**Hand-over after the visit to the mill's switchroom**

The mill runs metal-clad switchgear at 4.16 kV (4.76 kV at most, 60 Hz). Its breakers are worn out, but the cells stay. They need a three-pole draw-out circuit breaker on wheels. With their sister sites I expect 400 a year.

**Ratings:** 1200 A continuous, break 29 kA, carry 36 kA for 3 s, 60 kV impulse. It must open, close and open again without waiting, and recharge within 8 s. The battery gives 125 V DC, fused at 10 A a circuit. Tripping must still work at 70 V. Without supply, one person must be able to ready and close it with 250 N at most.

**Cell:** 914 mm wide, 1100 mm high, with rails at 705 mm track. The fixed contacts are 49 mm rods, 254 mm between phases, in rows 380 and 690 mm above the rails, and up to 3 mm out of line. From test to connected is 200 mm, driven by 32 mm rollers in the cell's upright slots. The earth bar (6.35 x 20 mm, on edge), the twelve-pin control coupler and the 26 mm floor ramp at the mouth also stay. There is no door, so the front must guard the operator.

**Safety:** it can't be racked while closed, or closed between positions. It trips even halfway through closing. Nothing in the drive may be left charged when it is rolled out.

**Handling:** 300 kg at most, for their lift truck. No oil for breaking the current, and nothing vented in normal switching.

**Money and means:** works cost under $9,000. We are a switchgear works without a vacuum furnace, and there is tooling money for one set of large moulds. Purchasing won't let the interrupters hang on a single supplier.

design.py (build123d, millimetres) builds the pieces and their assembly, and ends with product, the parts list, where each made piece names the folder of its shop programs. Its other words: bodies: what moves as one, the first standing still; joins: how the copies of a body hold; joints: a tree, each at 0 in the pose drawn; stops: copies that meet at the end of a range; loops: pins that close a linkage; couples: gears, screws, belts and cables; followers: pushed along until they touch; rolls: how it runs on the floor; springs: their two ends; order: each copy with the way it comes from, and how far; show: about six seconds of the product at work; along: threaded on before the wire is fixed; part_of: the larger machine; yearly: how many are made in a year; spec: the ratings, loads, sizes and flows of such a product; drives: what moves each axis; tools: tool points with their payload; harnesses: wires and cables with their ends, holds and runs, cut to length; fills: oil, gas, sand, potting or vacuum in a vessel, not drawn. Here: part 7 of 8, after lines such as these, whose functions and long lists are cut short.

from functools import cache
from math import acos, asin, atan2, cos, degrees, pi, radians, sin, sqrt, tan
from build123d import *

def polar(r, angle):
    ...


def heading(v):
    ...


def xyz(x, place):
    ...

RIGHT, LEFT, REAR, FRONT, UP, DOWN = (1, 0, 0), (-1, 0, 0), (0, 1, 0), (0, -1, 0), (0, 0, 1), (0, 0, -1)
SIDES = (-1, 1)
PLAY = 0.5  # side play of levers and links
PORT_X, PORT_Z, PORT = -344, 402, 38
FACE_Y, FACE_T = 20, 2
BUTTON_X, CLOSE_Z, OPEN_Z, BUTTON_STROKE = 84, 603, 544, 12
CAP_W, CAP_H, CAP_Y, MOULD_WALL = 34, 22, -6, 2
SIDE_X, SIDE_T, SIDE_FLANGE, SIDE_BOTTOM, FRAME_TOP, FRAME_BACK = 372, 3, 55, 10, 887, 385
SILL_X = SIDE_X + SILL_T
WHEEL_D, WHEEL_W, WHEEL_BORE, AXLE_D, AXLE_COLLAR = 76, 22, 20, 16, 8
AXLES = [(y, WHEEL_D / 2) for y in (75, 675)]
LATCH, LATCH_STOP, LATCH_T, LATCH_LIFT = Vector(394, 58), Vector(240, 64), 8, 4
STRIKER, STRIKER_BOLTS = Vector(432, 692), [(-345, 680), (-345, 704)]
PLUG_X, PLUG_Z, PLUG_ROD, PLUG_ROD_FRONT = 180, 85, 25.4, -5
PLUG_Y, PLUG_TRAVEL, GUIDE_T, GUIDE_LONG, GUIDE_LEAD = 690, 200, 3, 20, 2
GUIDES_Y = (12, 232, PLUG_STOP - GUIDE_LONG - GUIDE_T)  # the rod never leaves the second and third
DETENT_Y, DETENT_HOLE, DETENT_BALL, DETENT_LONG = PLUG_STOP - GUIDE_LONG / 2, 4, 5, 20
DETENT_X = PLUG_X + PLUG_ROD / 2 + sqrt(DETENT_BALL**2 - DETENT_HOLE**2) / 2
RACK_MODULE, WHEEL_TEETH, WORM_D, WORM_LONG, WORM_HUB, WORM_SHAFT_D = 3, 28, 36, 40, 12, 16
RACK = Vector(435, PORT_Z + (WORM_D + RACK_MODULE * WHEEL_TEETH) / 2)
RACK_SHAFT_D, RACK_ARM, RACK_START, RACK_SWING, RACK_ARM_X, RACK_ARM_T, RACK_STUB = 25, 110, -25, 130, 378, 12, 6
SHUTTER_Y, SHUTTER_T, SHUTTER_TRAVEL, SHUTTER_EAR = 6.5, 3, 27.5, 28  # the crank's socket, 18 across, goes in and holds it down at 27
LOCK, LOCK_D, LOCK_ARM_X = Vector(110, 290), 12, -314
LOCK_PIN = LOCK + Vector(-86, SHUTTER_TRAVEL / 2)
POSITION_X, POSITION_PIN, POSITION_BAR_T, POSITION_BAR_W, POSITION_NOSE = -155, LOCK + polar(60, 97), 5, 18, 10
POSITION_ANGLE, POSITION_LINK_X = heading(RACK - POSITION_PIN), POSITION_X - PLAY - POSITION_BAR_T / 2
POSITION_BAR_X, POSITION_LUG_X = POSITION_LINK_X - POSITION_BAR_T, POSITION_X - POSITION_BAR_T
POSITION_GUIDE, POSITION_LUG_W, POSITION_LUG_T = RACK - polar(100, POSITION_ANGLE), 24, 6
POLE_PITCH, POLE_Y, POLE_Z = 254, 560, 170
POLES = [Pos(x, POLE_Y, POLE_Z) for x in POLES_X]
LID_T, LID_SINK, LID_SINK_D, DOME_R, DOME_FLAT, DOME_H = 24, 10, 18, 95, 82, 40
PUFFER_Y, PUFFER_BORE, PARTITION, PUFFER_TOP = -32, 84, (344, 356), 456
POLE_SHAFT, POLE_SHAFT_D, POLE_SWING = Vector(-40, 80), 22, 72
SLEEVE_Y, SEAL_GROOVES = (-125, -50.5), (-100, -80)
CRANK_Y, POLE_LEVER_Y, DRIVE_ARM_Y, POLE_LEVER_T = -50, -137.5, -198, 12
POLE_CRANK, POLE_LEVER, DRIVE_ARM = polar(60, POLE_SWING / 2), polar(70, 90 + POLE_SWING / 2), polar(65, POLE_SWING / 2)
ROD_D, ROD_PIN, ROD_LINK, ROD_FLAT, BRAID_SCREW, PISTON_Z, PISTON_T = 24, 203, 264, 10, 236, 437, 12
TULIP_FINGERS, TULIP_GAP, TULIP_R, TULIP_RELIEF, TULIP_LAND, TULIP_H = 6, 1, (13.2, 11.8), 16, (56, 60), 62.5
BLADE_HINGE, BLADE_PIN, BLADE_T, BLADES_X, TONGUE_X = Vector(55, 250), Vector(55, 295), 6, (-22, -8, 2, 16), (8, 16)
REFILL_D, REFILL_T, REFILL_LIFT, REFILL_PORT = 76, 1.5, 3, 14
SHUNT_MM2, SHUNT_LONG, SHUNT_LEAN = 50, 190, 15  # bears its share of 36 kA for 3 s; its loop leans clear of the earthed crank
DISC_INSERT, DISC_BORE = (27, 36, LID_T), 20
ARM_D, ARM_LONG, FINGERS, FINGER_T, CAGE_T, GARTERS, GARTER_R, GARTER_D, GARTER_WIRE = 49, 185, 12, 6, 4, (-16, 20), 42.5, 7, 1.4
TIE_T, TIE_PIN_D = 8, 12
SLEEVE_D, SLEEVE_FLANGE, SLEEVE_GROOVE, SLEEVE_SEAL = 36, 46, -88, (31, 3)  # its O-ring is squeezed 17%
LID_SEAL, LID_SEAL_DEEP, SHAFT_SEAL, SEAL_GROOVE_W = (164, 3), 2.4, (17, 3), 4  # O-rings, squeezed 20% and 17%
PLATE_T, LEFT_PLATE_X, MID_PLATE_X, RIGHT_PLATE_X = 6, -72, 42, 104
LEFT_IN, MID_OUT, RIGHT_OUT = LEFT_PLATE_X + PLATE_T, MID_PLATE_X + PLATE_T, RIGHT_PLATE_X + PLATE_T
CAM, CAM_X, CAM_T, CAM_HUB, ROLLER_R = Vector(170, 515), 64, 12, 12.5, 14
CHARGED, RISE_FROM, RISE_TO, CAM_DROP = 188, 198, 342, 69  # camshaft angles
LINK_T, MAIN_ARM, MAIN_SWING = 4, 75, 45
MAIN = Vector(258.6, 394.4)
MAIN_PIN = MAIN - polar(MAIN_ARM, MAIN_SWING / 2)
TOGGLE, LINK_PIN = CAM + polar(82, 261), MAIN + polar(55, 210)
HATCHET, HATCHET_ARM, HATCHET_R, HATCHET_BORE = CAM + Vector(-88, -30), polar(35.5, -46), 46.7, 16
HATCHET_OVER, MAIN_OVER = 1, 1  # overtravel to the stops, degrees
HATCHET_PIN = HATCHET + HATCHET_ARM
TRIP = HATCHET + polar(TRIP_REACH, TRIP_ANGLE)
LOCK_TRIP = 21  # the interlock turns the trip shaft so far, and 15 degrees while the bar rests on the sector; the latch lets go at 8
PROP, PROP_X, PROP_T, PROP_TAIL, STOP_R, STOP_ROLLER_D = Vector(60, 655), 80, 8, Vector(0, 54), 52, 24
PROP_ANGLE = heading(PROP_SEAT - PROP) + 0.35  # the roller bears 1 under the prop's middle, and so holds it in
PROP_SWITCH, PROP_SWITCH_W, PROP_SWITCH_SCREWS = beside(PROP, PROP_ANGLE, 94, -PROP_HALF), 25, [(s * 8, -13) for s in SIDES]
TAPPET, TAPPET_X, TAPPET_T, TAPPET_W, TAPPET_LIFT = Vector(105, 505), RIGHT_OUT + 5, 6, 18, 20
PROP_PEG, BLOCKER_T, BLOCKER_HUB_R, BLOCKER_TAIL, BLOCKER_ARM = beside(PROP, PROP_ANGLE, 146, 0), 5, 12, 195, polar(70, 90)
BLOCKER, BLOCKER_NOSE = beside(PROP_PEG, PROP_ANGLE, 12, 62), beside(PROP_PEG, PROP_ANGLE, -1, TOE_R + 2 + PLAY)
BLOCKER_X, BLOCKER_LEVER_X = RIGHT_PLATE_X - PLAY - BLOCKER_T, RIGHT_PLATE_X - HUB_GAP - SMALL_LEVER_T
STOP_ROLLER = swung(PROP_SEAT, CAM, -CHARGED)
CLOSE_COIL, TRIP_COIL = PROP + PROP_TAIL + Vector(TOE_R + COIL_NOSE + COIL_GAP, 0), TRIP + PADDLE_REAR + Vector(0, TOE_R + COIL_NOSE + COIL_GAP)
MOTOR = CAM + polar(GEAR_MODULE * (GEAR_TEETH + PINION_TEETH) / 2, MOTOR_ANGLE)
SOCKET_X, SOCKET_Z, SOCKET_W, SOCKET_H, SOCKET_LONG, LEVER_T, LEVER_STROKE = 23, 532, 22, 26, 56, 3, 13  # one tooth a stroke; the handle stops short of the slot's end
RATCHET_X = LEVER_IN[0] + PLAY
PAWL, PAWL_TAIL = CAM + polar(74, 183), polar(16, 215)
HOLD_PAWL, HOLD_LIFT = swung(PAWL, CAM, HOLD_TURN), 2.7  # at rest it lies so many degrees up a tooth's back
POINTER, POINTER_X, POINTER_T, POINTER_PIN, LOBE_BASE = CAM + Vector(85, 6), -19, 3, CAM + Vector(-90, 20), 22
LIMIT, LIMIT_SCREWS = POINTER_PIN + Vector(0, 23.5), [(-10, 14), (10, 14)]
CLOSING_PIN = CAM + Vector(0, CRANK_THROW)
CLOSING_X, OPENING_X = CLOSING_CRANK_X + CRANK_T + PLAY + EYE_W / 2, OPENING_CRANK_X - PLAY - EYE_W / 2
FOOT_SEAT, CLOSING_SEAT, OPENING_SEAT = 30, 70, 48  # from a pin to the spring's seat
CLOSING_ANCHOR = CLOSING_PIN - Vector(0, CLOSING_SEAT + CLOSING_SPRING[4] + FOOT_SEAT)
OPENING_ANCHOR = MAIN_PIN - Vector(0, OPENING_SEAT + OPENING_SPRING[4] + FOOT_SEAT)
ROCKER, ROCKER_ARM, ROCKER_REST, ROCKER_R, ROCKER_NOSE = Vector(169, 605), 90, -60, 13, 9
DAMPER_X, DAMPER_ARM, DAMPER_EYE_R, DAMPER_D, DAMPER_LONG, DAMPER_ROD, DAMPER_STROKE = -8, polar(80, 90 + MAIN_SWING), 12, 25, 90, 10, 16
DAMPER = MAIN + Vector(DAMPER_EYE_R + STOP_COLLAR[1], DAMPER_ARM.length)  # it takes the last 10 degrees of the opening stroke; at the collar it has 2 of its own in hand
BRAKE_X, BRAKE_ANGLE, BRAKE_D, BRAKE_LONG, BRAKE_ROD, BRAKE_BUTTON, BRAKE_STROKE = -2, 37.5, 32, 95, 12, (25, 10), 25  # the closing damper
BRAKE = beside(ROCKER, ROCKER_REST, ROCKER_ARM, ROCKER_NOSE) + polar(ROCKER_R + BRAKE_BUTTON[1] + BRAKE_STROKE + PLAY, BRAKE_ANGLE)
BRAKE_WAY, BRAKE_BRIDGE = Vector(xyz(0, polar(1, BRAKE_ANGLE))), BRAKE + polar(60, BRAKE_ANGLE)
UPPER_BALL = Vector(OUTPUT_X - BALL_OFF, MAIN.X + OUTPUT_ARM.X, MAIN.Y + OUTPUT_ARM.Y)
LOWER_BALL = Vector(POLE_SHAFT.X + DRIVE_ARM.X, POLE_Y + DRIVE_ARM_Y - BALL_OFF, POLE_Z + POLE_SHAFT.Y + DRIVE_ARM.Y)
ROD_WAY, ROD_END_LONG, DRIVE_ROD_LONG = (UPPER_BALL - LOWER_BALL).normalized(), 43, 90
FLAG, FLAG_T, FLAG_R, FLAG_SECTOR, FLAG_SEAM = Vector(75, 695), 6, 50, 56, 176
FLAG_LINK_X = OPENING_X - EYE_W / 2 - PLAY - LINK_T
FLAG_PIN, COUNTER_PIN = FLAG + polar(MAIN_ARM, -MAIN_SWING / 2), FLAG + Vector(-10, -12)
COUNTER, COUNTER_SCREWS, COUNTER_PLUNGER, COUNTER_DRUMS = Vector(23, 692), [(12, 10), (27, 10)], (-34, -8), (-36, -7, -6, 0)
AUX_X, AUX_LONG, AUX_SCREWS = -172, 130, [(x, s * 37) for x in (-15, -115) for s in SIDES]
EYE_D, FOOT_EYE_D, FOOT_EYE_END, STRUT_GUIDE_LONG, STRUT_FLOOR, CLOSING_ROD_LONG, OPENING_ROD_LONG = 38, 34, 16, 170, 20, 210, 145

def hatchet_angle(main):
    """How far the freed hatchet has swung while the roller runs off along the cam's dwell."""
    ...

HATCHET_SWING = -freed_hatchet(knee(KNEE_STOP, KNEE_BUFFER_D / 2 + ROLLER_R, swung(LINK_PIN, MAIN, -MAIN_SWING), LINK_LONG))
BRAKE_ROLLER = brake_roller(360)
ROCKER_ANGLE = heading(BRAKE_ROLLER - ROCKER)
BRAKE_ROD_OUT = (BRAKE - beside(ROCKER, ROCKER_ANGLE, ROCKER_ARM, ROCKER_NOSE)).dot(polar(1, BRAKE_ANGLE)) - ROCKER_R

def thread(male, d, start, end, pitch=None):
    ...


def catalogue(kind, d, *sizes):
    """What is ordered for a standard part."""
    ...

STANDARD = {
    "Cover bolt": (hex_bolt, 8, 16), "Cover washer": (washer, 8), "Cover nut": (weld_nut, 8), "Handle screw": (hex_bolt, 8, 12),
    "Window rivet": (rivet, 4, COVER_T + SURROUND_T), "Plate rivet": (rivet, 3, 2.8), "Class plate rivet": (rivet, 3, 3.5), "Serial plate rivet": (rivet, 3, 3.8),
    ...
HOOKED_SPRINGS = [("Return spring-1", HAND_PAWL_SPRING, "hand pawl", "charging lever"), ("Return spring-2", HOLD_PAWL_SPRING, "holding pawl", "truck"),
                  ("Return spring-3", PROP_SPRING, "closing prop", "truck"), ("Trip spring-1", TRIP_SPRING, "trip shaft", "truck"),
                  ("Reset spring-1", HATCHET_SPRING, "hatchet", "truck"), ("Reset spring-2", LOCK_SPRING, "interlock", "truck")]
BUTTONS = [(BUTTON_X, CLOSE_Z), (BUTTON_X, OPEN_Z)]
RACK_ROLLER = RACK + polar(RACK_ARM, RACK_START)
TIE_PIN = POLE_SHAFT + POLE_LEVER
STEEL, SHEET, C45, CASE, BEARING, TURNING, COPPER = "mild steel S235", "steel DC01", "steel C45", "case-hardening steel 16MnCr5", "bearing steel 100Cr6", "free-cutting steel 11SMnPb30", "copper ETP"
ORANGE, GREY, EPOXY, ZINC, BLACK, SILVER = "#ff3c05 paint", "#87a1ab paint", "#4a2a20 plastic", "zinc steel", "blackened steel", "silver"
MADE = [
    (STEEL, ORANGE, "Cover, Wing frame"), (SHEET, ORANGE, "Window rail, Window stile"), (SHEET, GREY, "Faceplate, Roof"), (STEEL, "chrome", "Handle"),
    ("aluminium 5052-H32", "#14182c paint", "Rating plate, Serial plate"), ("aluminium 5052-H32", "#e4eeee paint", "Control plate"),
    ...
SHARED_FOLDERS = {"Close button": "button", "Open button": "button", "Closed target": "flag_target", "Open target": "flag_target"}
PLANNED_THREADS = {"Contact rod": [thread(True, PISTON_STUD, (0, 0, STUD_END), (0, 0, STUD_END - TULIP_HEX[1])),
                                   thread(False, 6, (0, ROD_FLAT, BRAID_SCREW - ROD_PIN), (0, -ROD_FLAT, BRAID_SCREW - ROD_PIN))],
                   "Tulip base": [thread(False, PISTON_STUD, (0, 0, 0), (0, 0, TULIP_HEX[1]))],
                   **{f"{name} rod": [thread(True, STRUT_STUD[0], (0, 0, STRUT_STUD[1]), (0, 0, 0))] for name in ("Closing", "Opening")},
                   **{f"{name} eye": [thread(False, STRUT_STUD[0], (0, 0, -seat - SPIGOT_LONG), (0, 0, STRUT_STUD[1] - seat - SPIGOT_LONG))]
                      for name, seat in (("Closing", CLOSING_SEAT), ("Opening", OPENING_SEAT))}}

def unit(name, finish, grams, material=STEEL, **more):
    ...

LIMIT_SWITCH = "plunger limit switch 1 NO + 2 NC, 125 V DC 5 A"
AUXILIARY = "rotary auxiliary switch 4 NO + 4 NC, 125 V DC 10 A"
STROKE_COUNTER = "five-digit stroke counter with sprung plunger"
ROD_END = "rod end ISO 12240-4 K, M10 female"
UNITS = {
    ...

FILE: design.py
    "Limit switch": unit(LIMIT_SWITCH, "dark grey plastic", 70, "PA6"), "Limit switch plunger": unit(LIMIT_SWITCH, "steel", 5),
    "Counter": unit(STROKE_COUNTER, "#b4b4ac plastic", 70, "ABS", threads=[thread(False, 4, xyz(0, p), xyz(-8, p)) for p in COUNTER_SCREWS]),
    "Counter drums": unit(STROKE_COUNTER, "black plastic", 1, "ABS"), "Counter plunger": unit(STROKE_COUNTER, "steel", 8),
    "Auxiliary switch": unit(AUXILIARY, "black plastic", 620, "bakelite"), "Auxiliary switch shaft": unit(AUXILIARY, "steel", 60),
    "Terminal strip": unit("barrier terminal strip, 12 ways, 600 V 30 A", "black plastic", 130, "bakelite"),
    "Anti-pump relay": unit("flange relay 125 V DC 2 W, 2 changeover contacts 10 A", "#d8c890 plastic", 95, "PC"),
    "Rod end": unit(ROD_END, ZINC, 60, threads=[thread(False, 10, (0, 0, ROD_END_LONG), (0, 0, ROD_END_LONG - 20))]), "Rod end ball": unit(ROD_END, "steel", 16, BEARING),
    "Needle bearing": unit("drawn cup needle bearing HK2512", "steel", 21, BEARING), "One-way clutch": unit("sprag clutch 25 x 52 x 15 with keyway, 85 N m", "steel", 140, BEARING),
    "Stop roller bearing": unit("full complement drawn cup needle bearing HN1212", "steel", 11, BEARING),
    "Clutch key": unit("parallel key DIN 6885-3 A 8 x 5 x 28", "steel", 8, C45),
    "Eye bush": unit("PTFE-lined wrapped bronze bush 20 x 23 x 25", "bronze", 20, "sintered bronze"),
    "Wheel bush": unit("oiled sintered bronze bush 16 x 20 x 22", "bronze", 18, "sintered bronze"),
    "Earth disc spring": unit("four disc springs DIN 2093 B 16 in series, 4.2 free, 240 N", BLACK, 3, "spring steel"),
    "Blade disc spring": unit("four disc springs DIN 2093 B 16 in series, 4.2 free, 375 N", BLACK, 3, "spring steel"),
    "Centre disc spring": unit("five disc springs DIN 2093 B 16 in series, 5.25 free, 325 N", BLACK, 3.5, "spring steel"),
    "Arm washer": unit("conical washer 16.3 x 31.5 x 1.75, pressed flat", BLACK, 8, "spring steel"),
    "Bar washer": unit("conical safety washer 8.4 x 13 x 0.8, pressed flat", BLACK, 0.5, "spring steel"),
    "Garter spring": unit("stainless garter spring 7 x 1.4, 66 free bore, 70 N fitted", "stainless steel", 35, "stainless spring steel 301", flexible=True),
    "Tulip garter": unit("stainless garter spring 3 x 0.6, 17 free bore, 25 N fitted", "stainless steel", 2, "stainless spring steel 301", flexible=True),
    "Cage washer": unit("large washer ISO 7093 M4", "stainless steel", 0.8, "stainless steel 304"),
    "Pillar washer": unit("thick washer DIN 7349 8.4 x 21 x 4", ZINC, 9),
    "Braid washer": unit("conical washer DIN 6796 6.4 x 14 x 1.5, pressed flat", BLACK, 1.4, "spring steel"),
    "Relief valve": unit("cartridge relief valve 10 mm, seat 7, opens at 2 bar", "stainless steel", 5, "stainless steel 304"),
    "Sleeve seal": {"bought": "ORING {}x{}".format(*SLEEVE_SEAL), "material": "rubber EPDM"},
    "Disc insert": unit("knurled cast-in insert M27 x 1.5 x 24, through", "brass", 90, "brass C360", threads=[thread(False, DISC_INSERT[0], (0, 0, LID_T), (0, 0, 0), 1.5)]),
    "Bursting disc": unit("screw-in bursting disc M27 x 1.5, DN 20, 6 bar, with bonded seal", "stainless steel", 75, "stainless steel 316",
                          threads=[thread(True, DISC_INSERT[0], (0, 0, 0), (0, 0, -14), 1.5)]),
    "Guide ring": unit("retaining ring DIN 471 30 x 1.5", "stainless steel", 3, "stainless spring steel 301", flexible=True),
    "Piston band": unit("PTFE guide band 5.6 x 1.5, cut for bore 84", "white plastic", 4, "PTFE", flexible=True),
    "Braid end": unit(f"tubular crimp lug {SHUNT_MM2} mm2, M6", "copper", 14, COPPER),
    "Lid seal": {"bought": "ORING {}x{}".format(*LID_SEAL), "material": "rubber EPDM"}, "Shaft seal": {"bought": "ORING {}x{}".format(*SHAFT_SEAL), "material": "rubber EPDM"},
    "Valve insert": unit("knurled cast-in insert M12 x 24, through", "brass", 54, "brass C360", threads=[thread(False, 12, (0, 0, LID_T), (0, 0, 0))]),
    "Fill valve": unit("self-closing SF6 fill valve M12 with bonded seal and cap", "brass", 38, "brass C360", threads=[thread(True, 12, (0, 0, 0), (0, 0, -12))]),
    "Molecular sieve": unit("molecular sieve sachet, 30 g", "#e6dcc0 plastic", 30, "fabric"),
    "Grommet": unit("rubber grommet 14 x 22 x 3", "black rubber", 4, "rubber EPDM"), "Plate grommet": unit("rubber grommet 14 x 22 x 6", "black rubber", 5, "rubber EPDM"),
    "Tie mount": unit("self-adhesive cable tie mount 25 x 25", "white plastic", 2, "ABS"),
}
PIECES = {
    **{name: {"folder": SHARED_FOLDERS.get(name, name.lower().replace(" ", "_")), "material": material, "finish": finish,
              **({"threads": PLANNED_THREADS[name]} if name in PLANNED_THREADS else {})} for material, finish, names in MADE for name in names.split(", ")},
    **{name: catalogue(*part) for name, part in STANDARD.items()},
    **UNITS,
}


def copies(text):
    """ "Floor, Sill 2, Wheel 1-4" names Floor-1, Sill-2 and Wheel-1 to Wheel-4."""
    names = []
    for item in text.split(", "):
        name, _, numbers = item.rpartition(" ") if item[-1].isdigit() else (item, "", "1")
        first, _, last = numbers.partition("-")
        names += [f"{name}-{i}" for i in range(int(first), int(last or first) + 1)]
    return names


def share(k, count):
    """The numbers of the k-th set of so many copies."""
    return f"{(k - 1) * count + 1}-{k * count}"


PHASES = {1: "A", 2: "B", 3: "C"}
POLE_SHAFTS = {1: "Outer pole shaft 1", 2: "Middle pole shaft 1", 3: "Outer pole shaft 2"}

# ---------------------------------------------------------------- what moves as one
BODIES = {
    "truck": "Floor",
    **{f"wheel {i}": f"Wheel {i}, Wheel bush {i}" for i in range(1, 5)},
    "latch": "Latch lever, Latch handle",
    "striker roller": "Striker roller",
    "control plug": "Plug rod, Rod nut, Plug body, Plug socket 1-12, Plug pilot 1-2, Plug pin, Plug flange, Float bush 1-2, Float spacer 1-2, Float washer 1-2, Float screw 1-2, Loom carrier, Carrier screw 1-2",
    "plug detent": "Plug detent ball",
    "racking crank": "Worm shaft, Worm, Worm pin",
    "racking arms": "Racking shaft, Worm wheel, Racking arm 1-2, Racking pin 1-2, Worm wheel pin, Racking stop pin, Racking roller pivot 1-2, Position sector, Sector pin",
    "left racking roller": "Racking roller 1",
    "right racking roller": "Racking roller 2",
    "port shutter": "Port shutter",
    "interlock": "Interlock shaft, Interlock arm, Interlock blocker, Interlock finger, Interlock lever, Interlock pin 1-5, Interlock dowel, Short spring post 7, Position lever, Position bar screw 1",
    "position bar": "Position bar, Position link, Lap bolt 1-2, Lap washer 1-2, Lap nut 1-2",
    # The charging gear and its clutches turn with the camshaft only while the motor charges; else the shaft overruns them
    "camshaft": "Camshaft, Shaft collar 1, Hub pin 1-2, Crank hub pin 1-3, Closing cam, Stop roller pivot, Closing crank, Closing crank pivot, Charging gear, One-way clutch 1-2, Clutch key, Clutch washer, Clutch spacer, Ratchet wheel, Brake cam, Brake cam pin, Pointer cam",
    "motor": "Charging motor shaft, Motor pinion, Pinion pin",
    "stop roller": "Stop roller, Stop roller bearing",
    "charging lever": "Lever cheek 1-2, Lever bush 1-2, Lever socket, Long peg 1-2, Long spring post 1, Hand pawl pin, Hand pawl clip, Hand pawl spacer",
    "hand pawl": "Pawl 1, Short spring post 1",
    "holding pawl": "Pawl 2, Short spring post 2",
    "closing guide": "Spring guide 1, Strut stop pin 1",
    "closing rod": "Closing rod, Closing eye, Eye bush 1",
    "opening guide": "Spring guide 2, Strut stop pin 2",
    "opening rod": "Opening rod, Opening eye, Eye bush 2",
    "main shaft": "Main shaft, Shaft collar 2, Hub pin 3-4, Crank hub pin 4-7, Main lever, Blocker lever, Damper lever, Output arm, Pinch screw, Opening crank, Opening crank pivot, Rod end ball 1, Rod end bolt 1, Rod end washer 1",
    "toggle link": "Toggle link 1-2, Toggle pin, Toggle axle, Toggle clip 1-2",
    "toggle roller": "Toggle roller, Toggle bearing",
    "shock absorber": "Shock absorber rod",
    "brake rocker": "Brake rocker 1-2, Brake axle, Brake clip, Middle rocker spacer",
    "brake roller": "Brake roller, Brake bearing",
    "closing damper": "Closing damper rod",
    "toggle strut": "Toggle strut 1-2, Hatchet pin, Toggle clip 3",
    "hatchet": "Hatchet, Long spring post 3",
    "trip shaft": "Trip shaft, Trip paddle, Trip lever, Paddle pin 1-2, Short spring post 6",
    "closing prop": "Closing prop, Short spring post 4, Short peg 2",
    "prop switch": "Prop switch plunger",
    "discharge tappet": "Discharge tappet, Prop lift pin",
    "close blocker": "Close blocker",
    "close button": "Close button, Button stem 1, Button clip 1",
    "open button": "Open button, Button stem 2, Button clip 2",
    "close coil": "Coil plunger 1",
    "trip coil": "Coil plunger 2",
    "spring pointer": "Spring pointer, Pointer hub, Pointer dowel",
    "limit switch": "Limit switch plunger",
    "flag link": "Flag link",
    "contact flag": "Flag lever, Flag pivot, Closed target, Open target, Target screw 1-4, Long peg 4, Auxiliary switch shaft",
    "counter": "Counter plunger",
    "drive rod": "Drive rod, Rod end 1-2, Drive rod nut 1-2",
    "tie bar": "Tie bar",
}
for k, phase in PHASES.items():
    BODIES |= {
        f"pole shaft {phase}": f"{POLE_SHAFTS[k]}, Shaft seal {share(k, 2)}, Pole crank {k}, Pole crank pin {k}, Pole crank pivot {k}, Pole lever {k}, Pole lever pin {k}, Tie bar pivot {k}, Tie bar clip {k}",
        f"insulating link {phase}": f"Insulating link {k}",
        f"refill valve {phase}": f"Refill valve {k}",
        f"puffer {phase}": f"Contact rod {k}, Rod pin {k}, Piston {k}, Piston band {k}, Tulip base {k}, Tulip finger {share(k, TULIP_FINGERS)}, Tulip garter {share(k, 3)}, "
                           f"Nozzle {k}, Nozzle ring {k}, Nozzle screw {share(k, 3)}, Braid end {2 * k - 1}, Braid washer {2 * k - 1}, Braid screw {2 * k - 1}",
        f"blade link {phase}": f"Blade link {k}, Blade sleeve {share(k, 2)}, Blade link pin {k}, Blade link clip {k}",
        f"main contact {phase}": f"Main blade {share(k, 4)}, Blade disc spring {share(k, 4)}, Centre disc spring {share(k, 2)}, Blade spindle {share(k, 2)}, Blade nut {share(k, 2)}",
    }
BODIES["pole shaft B"] += ", Drive arm, Drive arm pin, Rod end ball 2, Rod end bolt 2, Rod end washer 2"


def join(kind, these, to):
    return [[a, b, kind] for a in copies(these) for b in copies(to)]


# The frame is MIG welded in stitches and painted afterwards; the weld nuts are projection welded.
JOINS = [
    *join("weld", "Left side, Right side, Bulkhead, Floor beam, Guide channel, Code block, Sill 1-2, Plug guide 1-3, Wall rib 1-2", "Floor"),
    *join("weld", "Left side, Right side, Pole rail 1-2, Wall rib 1-2", "Bulkhead"), *join("weld", "Roof", "Left side, Right side, Bulkhead"),
    *join("weld", "Closing anchor 1-2, Opening anchor 1-2", "Floor beam"), *join("weld", "Latch guard", "Sill 1"), *join("weld", "Wing frame", "Cover"), *join("weld", "Latch handle", "Latch lever"),
    *join("weld", "Axle 1-2", "Sill 1"), *join("weld", "Axle 3-4", "Sill 2"), *join("weld", "Cover nut 1-2", "Left side"), *join("weld", "Cover nut 3-4", "Right side"),
    *join("weld", "Face bracket 1-2", "Left plate"), *join("weld", "Face bracket 3-4", "Right plate"), *join("weld", "Lever cheek 1-2", "Lever socket"), *join("weld", "Pointer dowel", "Spring pointer"),
    *[pair for i in range(1, 5) for pair in join("press", f"Wheel bush {i}", f"Wheel {i}")],
    *join("press", "Latch stop pin", "Sill 1"), *join("weld", "Rod nut, Plug flange", "Plug rod"), *join("press", "Plug pin", "Plug rod"), *join("press", "Plug socket 1-12, Plug pilot 1-2", "Plug body"),
    *[pair for i in (1, 2) for pair in join("press", f"Racking bush {i}", f"Racking cheek {i}") + join("press", f"Racking pin {i}", f"Racking arm {i}")],
    *join("press", "Racking stop pin", "Racking arm 1"), *join("press", "Thrust dowel 1-2", "Racking cheek 1"),
    *join("press", "Racking pin 1-2", "Racking shaft"), *join("press", "Worm wheel pin", "Worm wheel, Racking shaft"), *join("press", "Worm pin", "Worm, Worm shaft"),
    *join("press", "Interlock pin 1-5", "Interlock shaft"), *join("press", "Interlock pin 4, Short spring post 7", "Interlock lever"), *join("press", "Interlock pin 1, Interlock dowel", "Interlock arm"),
    *join("press", "Interlock pin 2", "Interlock blocker"), *join("press", "Interlock pin 3", "Interlock finger"),
    *join("press", "Interlock pin 5", "Position lever"), *join("press", "Sector pin", "Position sector, Racking shaft"), *join("weld", "Position lug", "Bulkhead"),
    *join("press", "Bearing boss 1-2, Long spring post 4", "Left plate"), *join("press", "Bearing boss 5-6, Short spring post 5, Trip spring post, Short peg, Long peg 3", "Right plate"),
    *join("press", "Bearing boss 3-4, Short spring post 3, Long spring post 2, Hatchet stop pin, Knee stop pin, Lever stop pin", "Middle plate"), *join("glue", "Knee buffer", "Knee stop pin"),
    *join("press", "Hub pin 1-2, Crank hub pin 1-3, Brake cam pin", "Camshaft"), *join("press", "Hub pin 3-4, Crank hub pin 4-7", "Main shaft"), *join("clamp", "Output arm", "Main shaft"),
    *join("press", "Brake cam pin", "Brake cam"), *join("press", "Brake bearing", "Brake roller"), *join("press", "Stop roller pivot", "Closing cam"),
    *join("press", "Hub pin 4", "Blocker lever"), *join("press", "Short peg 2", "Closing prop"), *join("press", "Prop lift pin", "Discharge tappet"), *join("press", "Crank hub pin 6", "Damper lever"),
    *join("press", "Small trip bearing", "Middle plate"), *join("press", "Large trip bearing", "Right plate"), *join("press", "Toggle bearing", "Toggle roller"), *join("press", "Pointer hub", "Spring pointer"),
    *[[pin, hub, "press"] for pin, hub in zip(
        copies("Hub pin 1-3, Crank hub pin 1-5, Crank hub pin 7, Short spring post 1-2, Long spring post 3, Short spring post 4, Stop roller bearing, Lever bush 1-2, Eye bush 1-2, Needle bearing 1-6"),
        copies("Shaft collar 1, Pointer cam, Shaft collar 2, Ratchet wheel, Closing crank, Closing cam, Main lever, Opening crank, Output arm, Pawl 1-2, Hatchet, Closing prop, Stop roller, "
               "Lever cheek 1-2, Closing eye, Opening eye, Bearing boss 1-6"))],
    *join("press", "One-way clutch 1-2", "Charging gear"), *join("weld", "Wall nut 1-2", "Left plate"), *join("weld", "Wall nut 3-4", "Right plate"), *join("weld", "Foot nut 1-4", "Floor beam"),
    *join("press", "Long peg 1-2", "Lever cheek 1-2"), *join("press", "Long spring post 1", "Lever cheek 1"), *join("press", "Pinion pin", "Motor pinion, Charging motor shaft"),
    *join("press", "Paddle pin", "Trip paddle, Trip shaft"), *join("press", "Paddle pin 2", "Trip lever, Trip shaft"), *join("press", "Short spring post 6", "Trip lever"), *join("glue", "Buffer", "Long pillar 1"),
    *join("press", "Long peg 4, Auxiliary switch shaft", "Flag lever"), *join("press", "Drive arm pin", "Drive arm, Middle pole shaft"),
    *join("press", "Button stem 1", "Close button"), *join("press", "Button stem 2", "Open button"),
    *join("press", "Strut stop pin 1", "Spring guide 1"), *join("press", "Strut stop pin 2", "Spring guide 2"),
    *join("glue", "Service label", "Faceplate"), *join("glue", "Tie mount 1-5", "Bulkhead"), *join("glue", "Tie mount 6-7", "Control shelf"), *join("glue", "Tie mount 8", "Left plate"),
    *[pair for i in range(1, 5) for pair in join("weld", f"Face stud {i}", f"Face bracket {i}")],
]
for k in PHASES:
    JOINS += [
        *join("overmould", f"Pole casing {k}", f"Terminal {share(k, 2)}, Stud insert {share(k, 4)}, Lid insert {share(k, 12)}, Holder insert {share(k, 2)}"),
        *join("overmould", f"Bottom lid {k}", f"Valve insert {k}, Disc insert {k}"), *join("glue", f"Sieve screen {k}", f"Bottom lid {k}"),
        *join("glue", f"Shaft sleeve {k}, Relief valve {share(k, 4)}", f"Pole casing {k}"),
        *join("press", f"Pole crank pin {k}", f"Pole crank {k}, {POLE_SHAFTS[k]}"), *join("press", f"Pole lever pin {k}", f"Pole lever {k}, {POLE_SHAFTS[k]}"),
        *join("press", f"Rod pin {k}", f"Contact rod {k}"), *join("press", f"Rod guide {k}", f"Pole casing {k}"), *join("solder", f"Arcing tip {k}", f"Arcing pin {k}"),
        *join("press", f"Blade sleeve {share(k, 2)}", f"Blade link {k}"),
    ]
for arm in range(1, 7):
    JOINS += join("glue", f"Arm sleeve {arm}", f"Primary arm {arm}")


# ---------------------------------------------------------------- joints
def hinge(name, base, x, place, **more):
    return {"name": name, "type": "hinge", "on": base, "moves": name, "at": xyz(x, place), "axis": RIGHT, **more}


def hinge_y(name, base, at, **more):
    return {"name": name, "type": "hinge", "on": base, "moves": name, "at": list(at), "axis": REAR, **more}


def slide(name, base, at, axis, **more):
    return {"name": name, "type": "slide", "on": base, "moves": name, "at": list(at), "axis": axis, **more}


def loop(a, b, at, axis=RIGHT, **more):
    return {"between": [a, b], "at": list(at), "axis": axis, **more}


def in_pole(k, x, y, z):
    return list(POLES[k - 1].position + Vector(x, y, z))


CAM_MID = CAM_X + CAM_T / 2
RACKING_TURNS = RACK_SWING * WHEEL_TEETH  # 10.1 turns of the crank move the truck by 200; 25 N m at the crank against the stop put 260 MPa on a single tooth
OPEN = {"camshaft": CHARGED, "main shaft": -MAIN_SWING, "hatchet": 0}
TRIPPED = {"open button": BUTTON_STROKE, "main shaft": -MAIN_SWING, "hatchet": hatchet_angle(-MAIN_SWING)}
TRIP_FREE = {"open button": BUTTON_STROKE, "close button": BUTTON_STROKE, "camshaft": CHARGED + 20, "hatchet": -8}  # both latches are off, and the roller stands over the cam's notch
JOINTS = [
    *[hinge(f"wheel {i + 1}", "truck", s * (SIDE_X - AXLE_COLLAR - WHEEL_W / 2), p) for i, (s, p) in enumerate((s, p) for s in SIDES for p in AXLES)],
    hinge("latch", "truck", -SILL_X - 3, LATCH, range=[-LATCH_LIFT, 0], holds_by="hand"),
    hinge("striker roller", "truck", -SILL_X - 14, STRIKER),
    slide("control plug", "truck", (PLUG_X, GUIDES_Y[1], PLUG_Z), REAR, range=[0, PLUG_TRAVEL], holds_by=copies("Plug detent ball, Plug rod")),
    slide("plug detent", "truck", (DETENT_X, DETENT_Y, PLUG_Z), RIGHT, range=[0, 1.5]),
    hinge_y("racking crank", "truck", (PORT_X, RACK.X, PORT_Z), range=[0, RACKING_TURNS], after={**OPEN, "port shutter": SHUTTER_TRAVEL}, holds_by=copies("Worm, Worm wheel")),
    hinge("racking arms", "truck", 0, RACK, range=[-RACK_SWING, 0]),
    *[hinge(f"{name} racking roller", "racking arms", s * (RACK_ARM_X + RACK_ARM_T + 11), RACK_ROLLER) for name, s in (("left", -1), ("right", 1))],
    slide("port shutter", "truck", (PORT_X, SHUTTER_Y, PORT_Z), DOWN, range=[0, SHUTTER_TRAVEL], after=OPEN, holds_by="hand"),
    hinge("interlock", "truck", 0, LOCK),
    hinge("position bar", "interlock", POSITION_LINK_X, POSITION_PIN),
    hinge("camshaft", "truck", CAM_MID, CAM, after={**TRIPPED, "close button": BUTTON_STROKE}),
    hinge("motor", "truck", LEFT_PLATE_X, MOTOR),
    hinge("stop roller", "camshaft", BUTTON_X, STOP_ROLLER),
    hinge("charging lever", "truck", SOCKET_X, CAM, range=[-LEVER_STROKE, 0], holds_by="hand"),
    hinge("hand pawl", "charging lever", RATCHET_X + 5, PAWL, range=[-15, 1]),
    hinge("holding pawl", "truck", RATCHET_X + 5, HOLD_PAWL, range=[HOLD_LIFT - 15, HOLD_LIFT + 1]),
    hinge("closing guide", "truck", CLOSING_X, CLOSING_ANCHOR),
    slide("closing rod", "closing guide", xyz(CLOSING_X, CLOSING_ANCHOR + Vector(0, STRUT_GUIDE_LONG)), DOWN),
    hinge("opening guide", "truck", OPENING_X, OPENING_ANCHOR),
    slide("opening rod", "opening guide", xyz(OPENING_X, OPENING_ANCHOR + Vector(0, STRUT_GUIDE_LONG)), UP),

    hinge("main shaft", "truck", CAM_MID, MAIN, range=[-MAIN_SWING, MAIN_OVER], after=TRIP_FREE, holds_by=copies("Toggle roller, Closing cam")),
    hinge("hatchet", "truck", CAM_MID, HATCHET, range=[-HATCHET_SWING, HATCHET_OVER], after={"open button": BUTTON_STROKE, "camshaft": CHARGED, "main shaft": -MAIN_SWING}, holds_by=copies("Trip shaft, Hatchet")),
    hinge("toggle link", "main shaft", CAM_MID, LINK_PIN),
    hinge("toggle roller", "toggle link", CAM_MID, TOGGLE),
    hinge("toggle strut", "hatchet", CAM_MID, HATCHET_PIN),
    hinge("trip shaft", "truck", CAM_MID, TRIP, range=[-LOCK_TRIP - 1, 0]),
    hinge("closing prop", "truck", BUTTON_X, PROP, range=[0, 14]),
    hinge("close blocker", "truck", BLOCKER_X + BLOCKER_T / 2, BLOCKER, range=[-1, 16]),
    slide("prop switch", "truck", xyz(BUTTON_X, PROP_SWITCH), xyz(0, polar(1, PROP_ANGLE + 90)), range=[-0.5, 2]),
    slide("discharge tappet", "truck", xyz(TAPPET_X + TAPPET_T / 2, TAPPET), UP, range=[0, TAPPET_LIFT], after=OPEN, holds_by="load"),
    slide("shock absorber", "truck", xyz(DAMPER_X, DAMPER), REAR, range=[0, DAMPER_STROKE]),
    hinge("brake rocker", "truck", BRAKE_X, ROCKER, range=[ROCKER_REST - ROCKER_ANGLE + a for a in (-0.5, 15.5)]),
    hinge("brake roller", "brake rocker", BRAKE_X, BRAKE_ROLLER),
    slide("closing damper", "truck", xyz(BRAKE_X, BRAKE), list(BRAKE_WAY), range=[BRAKE_ROD_OUT - BRAKE_BUTTON[1] - PLAY - s for s in (BRAKE_STROKE, 0)]),
    slide("close button", "truck", (BUTTON_X, FACE_Y, CLOSE_Z), REAR, range=[0, BUTTON_STROKE], after=OPEN),
    slide("open button", "truck", (BUTTON_X, FACE_Y, OPEN_Z), REAR, range=[0, BUTTON_STROKE]),
    slide("close coil", "truck", xyz(BUTTON_X, CLOSE_COIL), FRONT, range=[0, BUTTON_STROKE], after=OPEN),
    slide("trip coil", "truck", xyz(BUTTON_X, TRIP_COIL), DOWN, range=[0, BUTTON_STROKE]),
    hinge("spring pointer", "truck", POINTER_X, POINTER, range=[-6, 1]),
    slide("limit switch", "truck", xyz(LEFT_IN + 15, LIMIT), UP, range=[0, 6]),
    hinge("flag link", "main shaft", FLAG_LINK_X + 2, MAIN_PIN),
    hinge("contact flag", "truck", AUX_X, FLAG),
    slide("counter", "truck", xyz(LEFT_PLATE_X + COUNTER_PLUNGER[0], COUNTER + Vector(30, COUNTER_PLUNGER[1])), REAR, range=[-0.5, 4]),
    {"name": "drive rod", "type": "ball", "on": "main shaft", "moves": "drive rod", "at": list(UPPER_BALL), "axis": list(-ROD_WAY)},
    hinge_y("tie bar", "pole shaft B", in_pole(2, TIE_PIN.X, POLE_LEVER_Y - TIE_T / 2, TIE_PIN.Y)),
]
LOOPS = [
    loop("closing rod", "camshaft", xyz(CLOSING_X, CLOSING_PIN)),
    loop("opening rod", "main shaft", xyz(OPENING_X, MAIN_PIN)),
    loop("toggle strut", "toggle link", xyz(CAM_MID, TOGGLE)),
    loop("flag link", "contact flag", xyz(FLAG_LINK_X + 2, FLAG_PIN)),
    loop("drive rod", "pole shaft B", LOWER_BALL, REAR, type="ball"),
    loop("port shutter", "interlock", xyz(PORT_X + SHUTTER_EAR - SHUTTER_T / 2, LOCK_PIN), type="slot", along=REAR),
    loop("position bar", "truck", xyz(POSITION_BAR_X, POSITION_GUIDE), type="slot", along=xyz(0, polar(1, POSITION_ANGLE))),
    *[loop("tie bar", f"pole shaft {PHASES[k]}", in_pole(k, TIE_PIN.X, POLE_LEVER_Y - TIE_T / 2, TIE_PIN.Y), REAR) for k in (1, 3)],
]
for k, phase in PHASES.items():
    crank_pin = POLE_SHAFT + POLE_CRANK
    JOINTS[-1:-1] = [
        hinge_y(f"pole shaft {phase}", "truck", in_pole(k, POLE_SHAFT.X, SEAL_GROOVES[0], POLE_SHAFT.Y)),
        hinge_y(f"insulating link {phase}", f"pole shaft {phase}", in_pole(k, crank_pin.X, PUFFER_Y, crank_pin.Y)),
        slide(f"puffer {phase}", "truck", in_pole(k, 0, PUFFER_Y, PARTITION[0]), DOWN),
        slide(f"refill valve {phase}", "truck", in_pole(k, 0, PUFFER_Y, PARTITION[1]), UP, range=[0, REFILL_LIFT], holds_by="load"),
        hinge(f"blade link {phase}", f"puffer {phase}", POLES[k - 1].position.X, (POLE_Y + PUFFER_Y, POLE_Z + ROD_LINK)),
        hinge(f"main contact {phase}", "truck", POLES[k - 1].position.X, Vector(POLE_Y, POLE_Z) + BLADE_HINGE),
    ]
    LOOPS += [loop(f"insulating link {phase}", f"puffer {phase}", in_pole(k, 0, PUFFER_Y, ROD_PIN), REAR),
              loop(f"blade link {phase}", f"main contact {phase}", in_pole(k, *xyz(0, BLADE_PIN)))]

STOPS = [{"joint": joint, "at": at, "between": copies(pair)} for joint, at, pair in (
    ("latch", 0, "Latch lever, Latch stop pin"), ("latch", -LATCH_LIFT, "Latch lever, Latch stop pin"),
    ("control plug", 0, "Plug flange, Guide block 3"), ("control plug", PLUG_TRAVEL, "Plug pin 1, Plug guide 3"),
    ("racking crank", 0, "Racking stop pin 1, Racking cheek 1"), ("racking crank", RACKING_TURNS, "Racking stop pin 1, Racking cheek 1"),
    ("port shutter", 0, "Port shutter, Shutter spacer 1"), ("port shutter", SHUTTER_TRAVEL, "Port shutter, Shutter spacer 1"),
    ("charging lever", 0, "Lever cheek 2, Lever stop pin"), ("charging lever", -LEVER_STROKE, "Lever cheek 2, Lever stop pin"),
    ("main shaft", MAIN_OVER, "Output arm, Long pillar 2"), ("main shaft", -MAIN_SWING, "Damper lever, Stop collar"),
    ("hatchet", HATCHET_OVER, "Hatchet, Hatchet stop pin"), ("hatchet", -HATCHET_SWING, "Toggle roller, Knee buffer"),
    ("trip shaft", 0, "Trip lever, Short peg"), ("closing prop", 0, "Closing prop, Long peg 3"),
    ("discharge tappet", 0, "Discharge tappet, Tappet screw"), ("discharge tappet", TAPPET_LIFT, "Discharge tappet, Tappet screw"),
    ("close button", 0, "Button clip 1, Faceplate"), ("close button", BUTTON_STROKE, "Close button, Bezel 1"),
    ("open button", 0, "Button clip 2, Faceplate"), ("open button", BUTTON_STROKE, "Open button, Bezel 2"),
    *[(f"refill valve {phase}", lift, f"Refill valve {k}, {seat} {k}") for k, phase in PHASES.items() for lift, seat in ((0, "Pole casing"), (REFILL_LIFT, "Rod guide"))])]
FOLLOWERS = [{"joint": joint, "between": copies(pair), "toward": toward} for joint, pair, toward in (
    ("hand pawl", "Pawl 1, Ratchet wheel", 1), ("holding pawl", "Pawl 2, Ratchet wheel", 1),
    ("closing prop", "Closing prop, Button stem 1, Coil plunger 1, Prop lift pin", -1), ("trip shaft", "Trip paddle, Button stem 2, Coil plunger 2, Interlock finger", 1),
    ("prop switch", "Prop switch plunger, Closing prop", 1), ("brake rocker", "Brake roller, Brake cam", -1), ("closing damper", "Closing damper rod, Brake rocker 1", -1),
    ("close blocker", "Close blocker, Blocker lever, Short peg 2", -1), ("shock absorber", "Shock absorber rod, Damper lever", -1), ("plug detent", "Plug detent ball, Plug rod", -1),
    ("spring pointer", "Spring pointer, Pointer cam", 1), ("limit switch", "Limit switch plunger, Pointer dowel", -1), ("counter", "Counter plunger, Long peg 4", 1))]
SPRINGS = [
    {"copy": "Closing spring-1", "from": ["closing guide", xyz(CLOSING_X, CLOSING_ANCHOR + Vector(0, FOOT_SEAT))], "to": ["closing rod", xyz(CLOSING_X, CLOSING_PIN - Vector(0, CLOSING_SEAT))]},
    {"copy": "Opening spring-1", "from": ["opening guide", xyz(OPENING_X, OPENING_ANCHOR + Vector(0, FOOT_SEAT))], "to": ["opening rod", xyz(OPENING_X, MAIN_PIN - Vector(0, OPENING_SEAT))]},
    *[{"copy": copy, "from": [body, xyz(x, pin)], "to": [base, xyz(x, anchor)]} for copy, (x, pin, anchor), body, base in HOOKED_SPRINGS],
    *[{"copy": f"Button spring-{i + 1}", "from": [body, [x, CAP_Y + MOULD_WALL, z]], "to": ["truck", [x, FACE_Y - MOULD_WALL, z]]} for i, (body, (x, z)) in enumerate(zip(("close button", "open button"), BUTTONS))],
]


# ---------------------------------------------------------------- order of assembly
def put(what, way=None, travel=60, **more):
    names = [what] if what.startswith("@") else copies(what)
    return {"put": names, **({"from": list(way), "travel": travel} if way else {}), **more}


def group(name, *steps):
    return {"group": name, "steps": list(steps)}


def square_to(angle):
    """The way of a cross pin in an arm at that angle on a shaft along x."""
    return xyz(0, polar(1, angle + 90))


def radial(angle):
    """A way in the plane of the cover."""
    return cos(radians(angle)), 0, sin(radians(angle))


def pole_steps(k):
    return [
        group(f"blade link {k}", put(f"Blade link {k}"), put(f"Blade sleeve {2 * k - 1}", LEFT, 10), put(f"Blade sleeve {2 * k}", RIGHT, 10)),
        group(f"contact set {k}",
              put(f"Lower bar {k}"), put(f"Main blade {share(k, 4)}", UP), put(f"Centre disc spring {share(k, 2)}", FRONT, 30),
              put(f"@blade link {k}", FRONT, 30), put(f"Blade disc spring {share(2 * k, 2)}", RIGHT, 10), put(f"Blade spindle {share(k, 2)}", RIGHT, 70),
              put(f"Blade disc spring {share(2 * k - 1, 2)}", LEFT, 20), put(f"Blade nut {share(k, 2)}", LEFT, 20),
              put(f"Contact rod {k}", FRONT), put(f"Blade link pin {k}", LEFT, 40), put(f"Blade link clip {k}", FRONT, 20),
              put(f"Insulating link {k}", DOWN, 30), put(f"Rod pin {k}", FRONT, 30), put(f"Pole crank {k}", FRONT, 20), put(f"Pole crank pivot {k}", REAR, 30),
              put(f"Braid end {share(k, 2)}", RIGHT, 40), put(f"Braid washer {share(k, 2)}", RIGHT, 40), put(f"Braid screw {2 * k - 1}", REAR, 20), put(f"Braid screw {2 * k}", FRONT, 20)),
        group(f"fixed arcing contact {k}", put(f"Arcing pin {k}"), put(f"Arcing tip {k}", DOWN, 10), put(f"Arcing holder {k}", UP, 65),
              put(f"Arcing strap {k}", UP, 30), put(f"Arcing pin washer {k}", UP, 20), put(f"Arcing pin nut {k}", UP, 20)),
        group(f"bottom lid {k}", put(f"Valve insert {k}, Disc insert {k}"), put(f"Bottom lid {k}", UP, 30), put(f"Fill valve {k}, Bursting disc {k}", DOWN, 20),
              put(f"Molecular sieve {k}", UP, 20), put(f"Sieve screen {k}", UP, 10), put(f"Lid seal {2 * k - 1}", UP, 10)),
        group(f"piston {k}", put(f"Piston {k}"), put(f"Piston band {k}", UP, 15)),
        group(f"tulip {k}", put(f"Tulip base {k}"), *[put(f"Tulip finger {(k - 1) * TULIP_FINGERS + i + 1}", polar(1, 360 * i / TULIP_FINGERS), 10) for i in range(TULIP_FINGERS)],
              put(f"Tulip garter {share(k, 3)}", UP, 30)),
        group(f"shaft sleeve {k}", put(f"Shaft sleeve {k}"), put(f"Sleeve seal {k}", REAR, 45)),
        group(f"top lid {k}", put(f"Top lid {k}"), put(f"Lid seal {2 * k}", DOWN, 10)),
        group(f"pole shaft {k}", put(POLE_SHAFTS[k]), put(f"Shaft seal {share(k, 2)}", REAR, 70)),
        group(f"pole {k}",
              put(f"Terminal {share(k, 2)}, Stud insert {share(k, 4)}, Lid insert {share(k, 12)}, Holder insert {share(k, 2)}"), put(f"Pole casing {k}", RIGHT, 250),
              put(f"@shaft sleeve {k}", FRONT, 80), put(f"Relief valve {share(k, 4)}", UP, 260), put(f"Refill valve {k}", UP, 260), put(f"Rod guide {k}", UP, 270), put(f"Guide ring {k}", DOWN, 360),
              put(f"@contact set {k}", DOWN, 470),
              put(f"Bar washer {share(2 * k - 1, 2)}", path=[[0, -10, 0], [0, 0, -230]]), put(f"Bar screw lower {share(k, 2)}", path=[[0, -41, 0], [0, 0, -230]]),
              put(f"@pole shaft {k}", FRONT, 100), put(f"Pole crank pin {k}", path=[list(Vector(radial(heading(POLE_CRANK) - 90)) * 36), [0, 0, -80]]),
              put(f"@piston {k}", UP, 180), put(f"@tulip {k}", UP, 170), put(f"Nozzle {k}", UP, 170), put(f"Nozzle ring {k}", UP, 170), put(f"Nozzle screw {share(k, 3)}", UP, 180),
              put(f"Upper bar {k}", UP, 290), put(f"Bar washer {share(2 * k, 2)}", path=[[0, -10, 0], [0, 0, 90]]), put(f"Bar screw upper {share(k, 2)}", path=[[0, -32, 0], [0, 0, 90]]),
              put(f"@fixed arcing contact {k}", UP, 150), put(f"Holder washer {share(k, 2)}", UP), put(f"Holder screw {share(k, 2)}", UP, 70), put(f"Strap screw {share(k, 2)}", UP),
              *[step for lid, way, i in (("top", UP, 2 * k), ("bottom", DOWN, 2 * k - 1)) for step in (
                  put(f"@{lid} lid {k}", way, 20), put(f"Lid washer {share(i, 6)}", way, 25), put(f"Lid screw {share(i, 6)}", way))],
              put(f"Pole lever {k}", FRONT, 90), put(f"Pole lever pin {k}", radial(heading(POLE_CRANK)), 45)),
        put(f"@pole {k}", path=[[0, 30, 0], [0, 0, 10], [0, 100, 0]]), put(f"Pole washer {share(k, 4)}", FRONT, 30), put(f"Pole bolt {share(k, 4)}", FRONT),
    ]


def arm_steps(arm):
    return [
        put(f"Primary arm {arm}", REAR, 20), put(f"Arm washer {arm}", REAR, 175), put(f"Arm screw {arm}", REAR, 215), put(f"Arm sleeve {arm}", REAR, 195),
        put(f"Cluster cage {arm}", REAR, 10), put(f"Cage spacer {share(arm, 3)}", REAR, 10), put(f"Cage washer {share(arm, 3)}", REAR, 10), put(f"Cage screw {share(arm, 3)}", REAR, 20),
        *[put(f"Cluster finger {(arm - 1) * FINGERS + i + 1}", radial(-360 * i / FINGERS), 20) for i in range(FINGERS)],
        put(f"Garter spring {share(arm, 2)}", REAR, 70),
    ]


TRUCK_STEPS = [
    put("Floor"), put("Guide channel, Code block", DOWN, 20), group("floor beam", put("Floor beam"), put("Foot nut 1-4", DOWN, 30)),
    put("@floor beam", UP, 20), put("Plug guide 1-3", UP, 20), put("Closing anchor 1-2, Opening anchor 1-2", UP, 20),
    group("wall", put("Bulkhead"), put("Pole rail 1-2", REAR, 20), put("Wall rib 1-2, Position lug", FRONT, 20)), put("@wall", UP, 20),
    group("left side", put("Left side"), put("Cover nut 1-2", REAR, 10)), put("@left side", LEFT, 70),
    group("right side", put("Right side"), put("Cover nut 3-4", REAR, 10)), put("@right side", RIGHT, 70), put("Roof", UP, 30),
    group("left sill", put("Sill 1"), put("Latch guard", LEFT, 20), put("Axle 1-2", RIGHT, 10)), put("@left sill", LEFT, 45),
    group("right sill", put("Sill 2"), put("Axle 3-4", LEFT, 10)), put("@right sill", RIGHT, 45),
    put("Sill bolt 1-3", LEFT, 30), put("Sill nut 1-2", RIGHT, 70), put("Sill nut 3", path=[[20, 0, 0], [50, -50, 0]]),
    put("Sill bolt 4-6", RIGHT, 30), put("Sill nut 4-5", LEFT, 70), put("Sill nut 6", path=[[-20, 0, 0], [-50, -50, 0]]),
    *[step for i, s in enumerate((-1, -1, 1, 1), 1) for step in (
        group(f"wheel {i}", put(f"Wheel {i}"), put(f"Wheel bush {i}", (-s, 0, 0), 30)),
        put(f"@wheel {i}", path=[[-s * 29, 0, 0], [0, 0, -80]]), put(f"Axle clip {i}", FRONT, 25))],
    group("latch", put("Latch lever"), put("Latch handle", UP, 20)), put("@latch", path=[[-6, 0, 0], [0, 0, 16], [0, -420, 0]]), put("Latch pivot", LEFT, 45),
    put("Latch nut", RIGHT, 15), put("Latch stop pin", RIGHT, 70),
    put("Lifting lug 1-2, Striker bracket", REAR, 20), put("Lug bolt 1-2, Striker bolt 1-2", path=[[0, -55, 0], [60, 0, -30]]), put("Lug bolt 3-4", path=[[0, -25, 0], [-60, 0, -30]]),
    put("Lug nut 1-4, Striker nut 1-2", REAR, 15), put("Striker roller", LEFT, 10), put("Striker pivot", LEFT, 45), put("Striker nut 3", RIGHT, 15),
    put("Serial plate", LEFT, 10), put("Serial plate rivet 1-2", LEFT, 10), put("Grommet, Tie mount 1-5", FRONT, 15),
    group("earth contact", put("Earth bracket"), put("Earth finger 1-2", UP, 40), put("Earth disc spring 3-4", RIGHT, 10), put("Earth screw 1-2", RIGHT, 40),
          put("Earth disc spring 1-2", LEFT, 20), put("Earth lock nut 1-2", LEFT, 20)),
    put("@earth contact", UP, 20), put("Earth bolt 1-2", DOWN, 25), put("Earth nut 1-2", path=[[0, 0, 11], [-20, 0, 0]]),
    group("control plug", put("Plug rod"), put("Rod nut", FRONT, 25), put("Plug flange", REAR, 10), put("Plug body", REAR, 30), put("Plug socket 1-12, Plug pilot 1-2", REAR, 40),
          *[put(f"Float {name} 1-2", REAR, 45) for name in ("bush", "spacer", "washer", "screw")],
          put("Loom carrier", LEFT, 10), put("Carrier screw 1-2", LEFT, 20)),
    put("Guide block 2", path=[[0, 0, 130], [0, -280, 0]]), put("Guide block 1", UP, 45), put("Guide block 3", UP, 45),
    put("Guide washer 1-6", FRONT, 10), put("Guide bolt 1-6", FRONT, 25), put("@control plug", REAR, 760), put("Plug pin 1", UP, 40),
    put("Plug detent, Plug detent ball", RIGHT, 30),
    group("left cheek", put("Racking cheek 1"), put("Thrust dowel 1-2", RIGHT, 10), put("Worm bearing 2-3", RIGHT, 10), put("Worm bearing screw 3-6", RIGHT, 42)), put("@left cheek", REAR, 340), put("Racking cheek 2", REAR, 340),
    *[step for i, s in enumerate(SIDES, 1) for step in (put(f"Rub plate {i}", (s, 0, 0), 10), put(f"Cheek bolt {share(i, 4)}, Rub plate bolt {i}, Racking bush {i}", (s, 0, 0), 25),
                                                     put(f"Cheek nut {share(i, 5)}", (-s, 0, 0), 80))],
    put("Port shutter", path=[[0, 42, 0], [80, 0, 0]]), put("Shutter bolt 1-2", FRONT, 25),
    *[put(f"Shutter {name} 1-2", path=[[0, 20, 0], [80, 0, 0]]) for name in ("spacer", "washer", "nut")],
    put("Worm bearing 1", RIGHT, 80), put("Worm bearing screw 1-2", RIGHT, 80), put("Worm", path=[[4, 0, 0], [0, 0, -60]]), put("Worm shaft", REAR, 500), put("Worm pin", DOWN, 30),
    put("Worm wheel", UP, 100), put("Position sector", REAR), put("Racking shaft", RIGHT, 800), put("Worm wheel pin", square_to(RACK_START), 50), put("Sector pin", square_to(POSITION_ANGLE - 90), 50),
    put("Racking arm 1", LEFT, 20), put("Racking arm 2", RIGHT, 20), put("Racking pin 1-2", square_to(RACK_START), 90), put("Racking stop pin", LEFT, 55),
    *[step for i, s in enumerate(SIDES, 1) for step in (put(f"Racking roller {i}", (s, 0, 0), 10), put(f"Racking roller pivot {i}", (s, 0, 0), 45))],
]
DRIVE_STEPS = [
    group("hand pawl", put("Pawl 1"), put("Short spring post 1", RIGHT, 15)),
    group("holding pawl", put("Pawl 2"), put("Short spring post 2", RIGHT, 15)),
    group("charging lever", put("Lever socket"), put("Lever cheek 1", LEFT, 10), put("Lever cheek 2", RIGHT, 10), put("Lever bush 1", LEFT, 10), put("Lever bush 2", RIGHT, 10),
          put("@hand pawl", DOWN, 70), put("Hand pawl spacer", UP, 40),
          put("Hand pawl pin", LEFT, 40), put("Hand pawl clip", FRONT, 20), put("Long peg 1-2, Long spring post 1", LEFT, 35), put("Return spring 1", DOWN), put("Ratchet wheel", REAR, 100)),
    group("toggle roller", put("Toggle roller"), put("Toggle bearing", RIGHT, 15)),
    group("damper", put("Damper bridge"), put("Shock absorber, Shock absorber rod", REAR, 70), put("Shock absorber nut 1", FRONT, 50), put("Shock absorber nut 2", REAR, 55), put("Stop collar", FRONT, 35)),
    group("closing damper", put("Brake bridge"), put("Closing damper, Closing damper rod", BRAKE_WAY, 100), put("Closing damper nut 1", -BRAKE_WAY, 80), put("Closing damper nut 2", BRAKE_WAY, 30)),
    group("brake roller", put("Brake roller"), put("Brake bearing", RIGHT, 15)),
    group("brake rocker", put("Brake axle"), put("Brake rocker 2", LEFT, 30), put("@brake roller", LEFT, 25), put("Middle rocker spacer", LEFT, 10), put("Brake rocker 1", LEFT, 15), put("Brake clip", FRONT, 25)),
    group("toggle", put("Hatchet"), put("Long spring post 3", LEFT, 15), put("Toggle strut 1", LEFT, 10), put("Toggle strut 2", RIGHT, 10), put("Hatchet pin", LEFT, 30), put("Toggle clip 3", FRONT, 20),
          put("@toggle roller", UP, 30), put("Toggle link 1", LEFT, 10), put("Toggle link 2", RIGHT, 10), put("Main lever", DOWN, 40), put("Toggle pin, Toggle axle", LEFT, 40), put("Toggle clip 1-2", FRONT, 20)),
    group("drive rod", put("Drive rod"), put("Drive rod nut 1", ROD_WAY, 30), put("Rod end 1, Rod end ball 1", ROD_WAY, 25),
          put("Drive rod nut 2", -ROD_WAY, 30), put("Rod end 2, Rod end ball 2", -ROD_WAY, 25)),
    group("stop roller", put("Stop roller"), put("Stop roller bearing", RIGHT, 15)),
    group("spring pointer", put("Spring pointer"), put("Pointer dowel", LEFT, 10), put("Pointer hub", RIGHT, 10)),
    group("charging gear", put("Charging gear"), put("One-way clutch 1", LEFT, 20), put("One-way clutch 2", RIGHT, 20)),
    group("right plate", put("Right plate"), put("Face bracket 3-4", RIGHT, 10), put("Face stud 3-4, Wall nut 3-4", FRONT, 10), put("Bearing boss 5-6", LEFT, 15),
          put("Needle bearing 5-6, Large trip bearing, Trip spring post, Short peg", RIGHT, 15), put("Short spring post 5, Long peg 3", LEFT, 15),
          put("Close blocker", LEFT, 10), put("Blocker pivot", LEFT, 25), put("Blocker nut", RIGHT, 10),
          put("Prop post", LEFT, 25), put("Post nut 2", RIGHT, 20), put("Closing prop", LEFT, 20), put("Post clip 2", FRONT, 20),
          put("Short spring post 4, Short peg 2", LEFT, 25), put("Return spring 3", DOWN),
          put("Prop switch, Prop switch plunger", LEFT, 30), put("Prop switch screw 1-2", RIGHT, 20),
          put("Release coil 1, Coil plunger 1", LEFT, 50), put("Release coil 2, Coil plunger 2", LEFT, 50), put("Coil screw 1-4", RIGHT, 20)),
    group("charging motor", put("Charging motor, Charging motor shaft"), put("Motor pinion", RIGHT, 35), put("Pinion pin", UP, 30)),
    group("left plate", put("Left plate"), put("Face bracket 1-2", RIGHT, 10), put("Face stud 1-2, Wall nut 1-2", FRONT, 10), put("Bearing boss 1-2", LEFT, 15),
          put("Needle bearing 1-2, Long spring post 4, Plate grommet 1", LEFT, 15),
          put("Limit switch, Limit switch plunger", RIGHT, 10), put("Limit switch screw 1-2, Tie mount 8", RIGHT, 40), put("Counter, Counter drums, Counter plunger", LEFT, 10), put("Counter screw 1-2", RIGHT, 20)),
    group("contact flag", put("Flag lever"), put("Closed target", LEFT, 10), put("Open target", LEFT, 40), put("Target screw 1-4", LEFT, 45), put("Long peg 4", RIGHT, 10),
          put("Flag link", RIGHT, 10), put("Flag pivot", RIGHT, 20)),
    group("control shelf", put("Control shelf"), put("Auxiliary switch, Auxiliary switch shaft", UP, 10), put("Terminal strip, Anti-pump relay, Tie mount 6", UP, 10), put("Tie mount 7", DOWN, 10),
          put("Device screw 1-8", UP, 70), put("Device nut 1-8", DOWN, 10), put("@contact flag", RIGHT, 50)),
    group("drive",
          put("Middle plate"), put("Bearing boss 3-4", LEFT, 15), put("Hatchet pivot", LEFT, 80), put("Pawl post", LEFT, 25), put("Post nut 1", RIGHT, 20),
          put("Needle bearing 3-4, Small trip bearing, Short spring post 3, Hatchet stop pin, Knee stop pin", RIGHT, 15), put("Long spring post 2, Lever stop pin, Plate grommet 2", LEFT, 15),
          put("Long pillar 1-6", LEFT, 10), put("Pillar washer 1-6", RIGHT, 10), put("Pillar screw 1-6", RIGHT, 25), put("Short pillar 1-3", RIGHT, 10), put("Pillar washer 13-15", LEFT, 10), put("Pillar screw 13-15", LEFT, 25), put("Buffer", LEFT, 115),
          put("Knee buffer", RIGHT, 70),
          put("Camshaft, Main shaft", RIGHT, 150), put("@charging lever", LEFT, 140), put("Crank hub pin 1", DOWN, 90),
          put("@holding pawl", LEFT, 30), put("Post clip 1", FRONT, 15), put("Return spring 2", LEFT, 30),
          put("Output arm", LEFT, 140), put("Crank hub pin 7, Pinch screw", square_to(180 + MAIN_SWING / 2), 45),
          put("Rod end washer 1", LEFT, 10), put("@drive rod", LEFT, 20), put("Rod end bolt 1", LEFT, 35),
          put("Damper lever", LEFT, 100), put("Crank hub pin 6", square_to(heading(DAMPER_ARM)), 45), put("@damper", LEFT, 20), put("Bridge screw 1-2", RIGHT, 25),
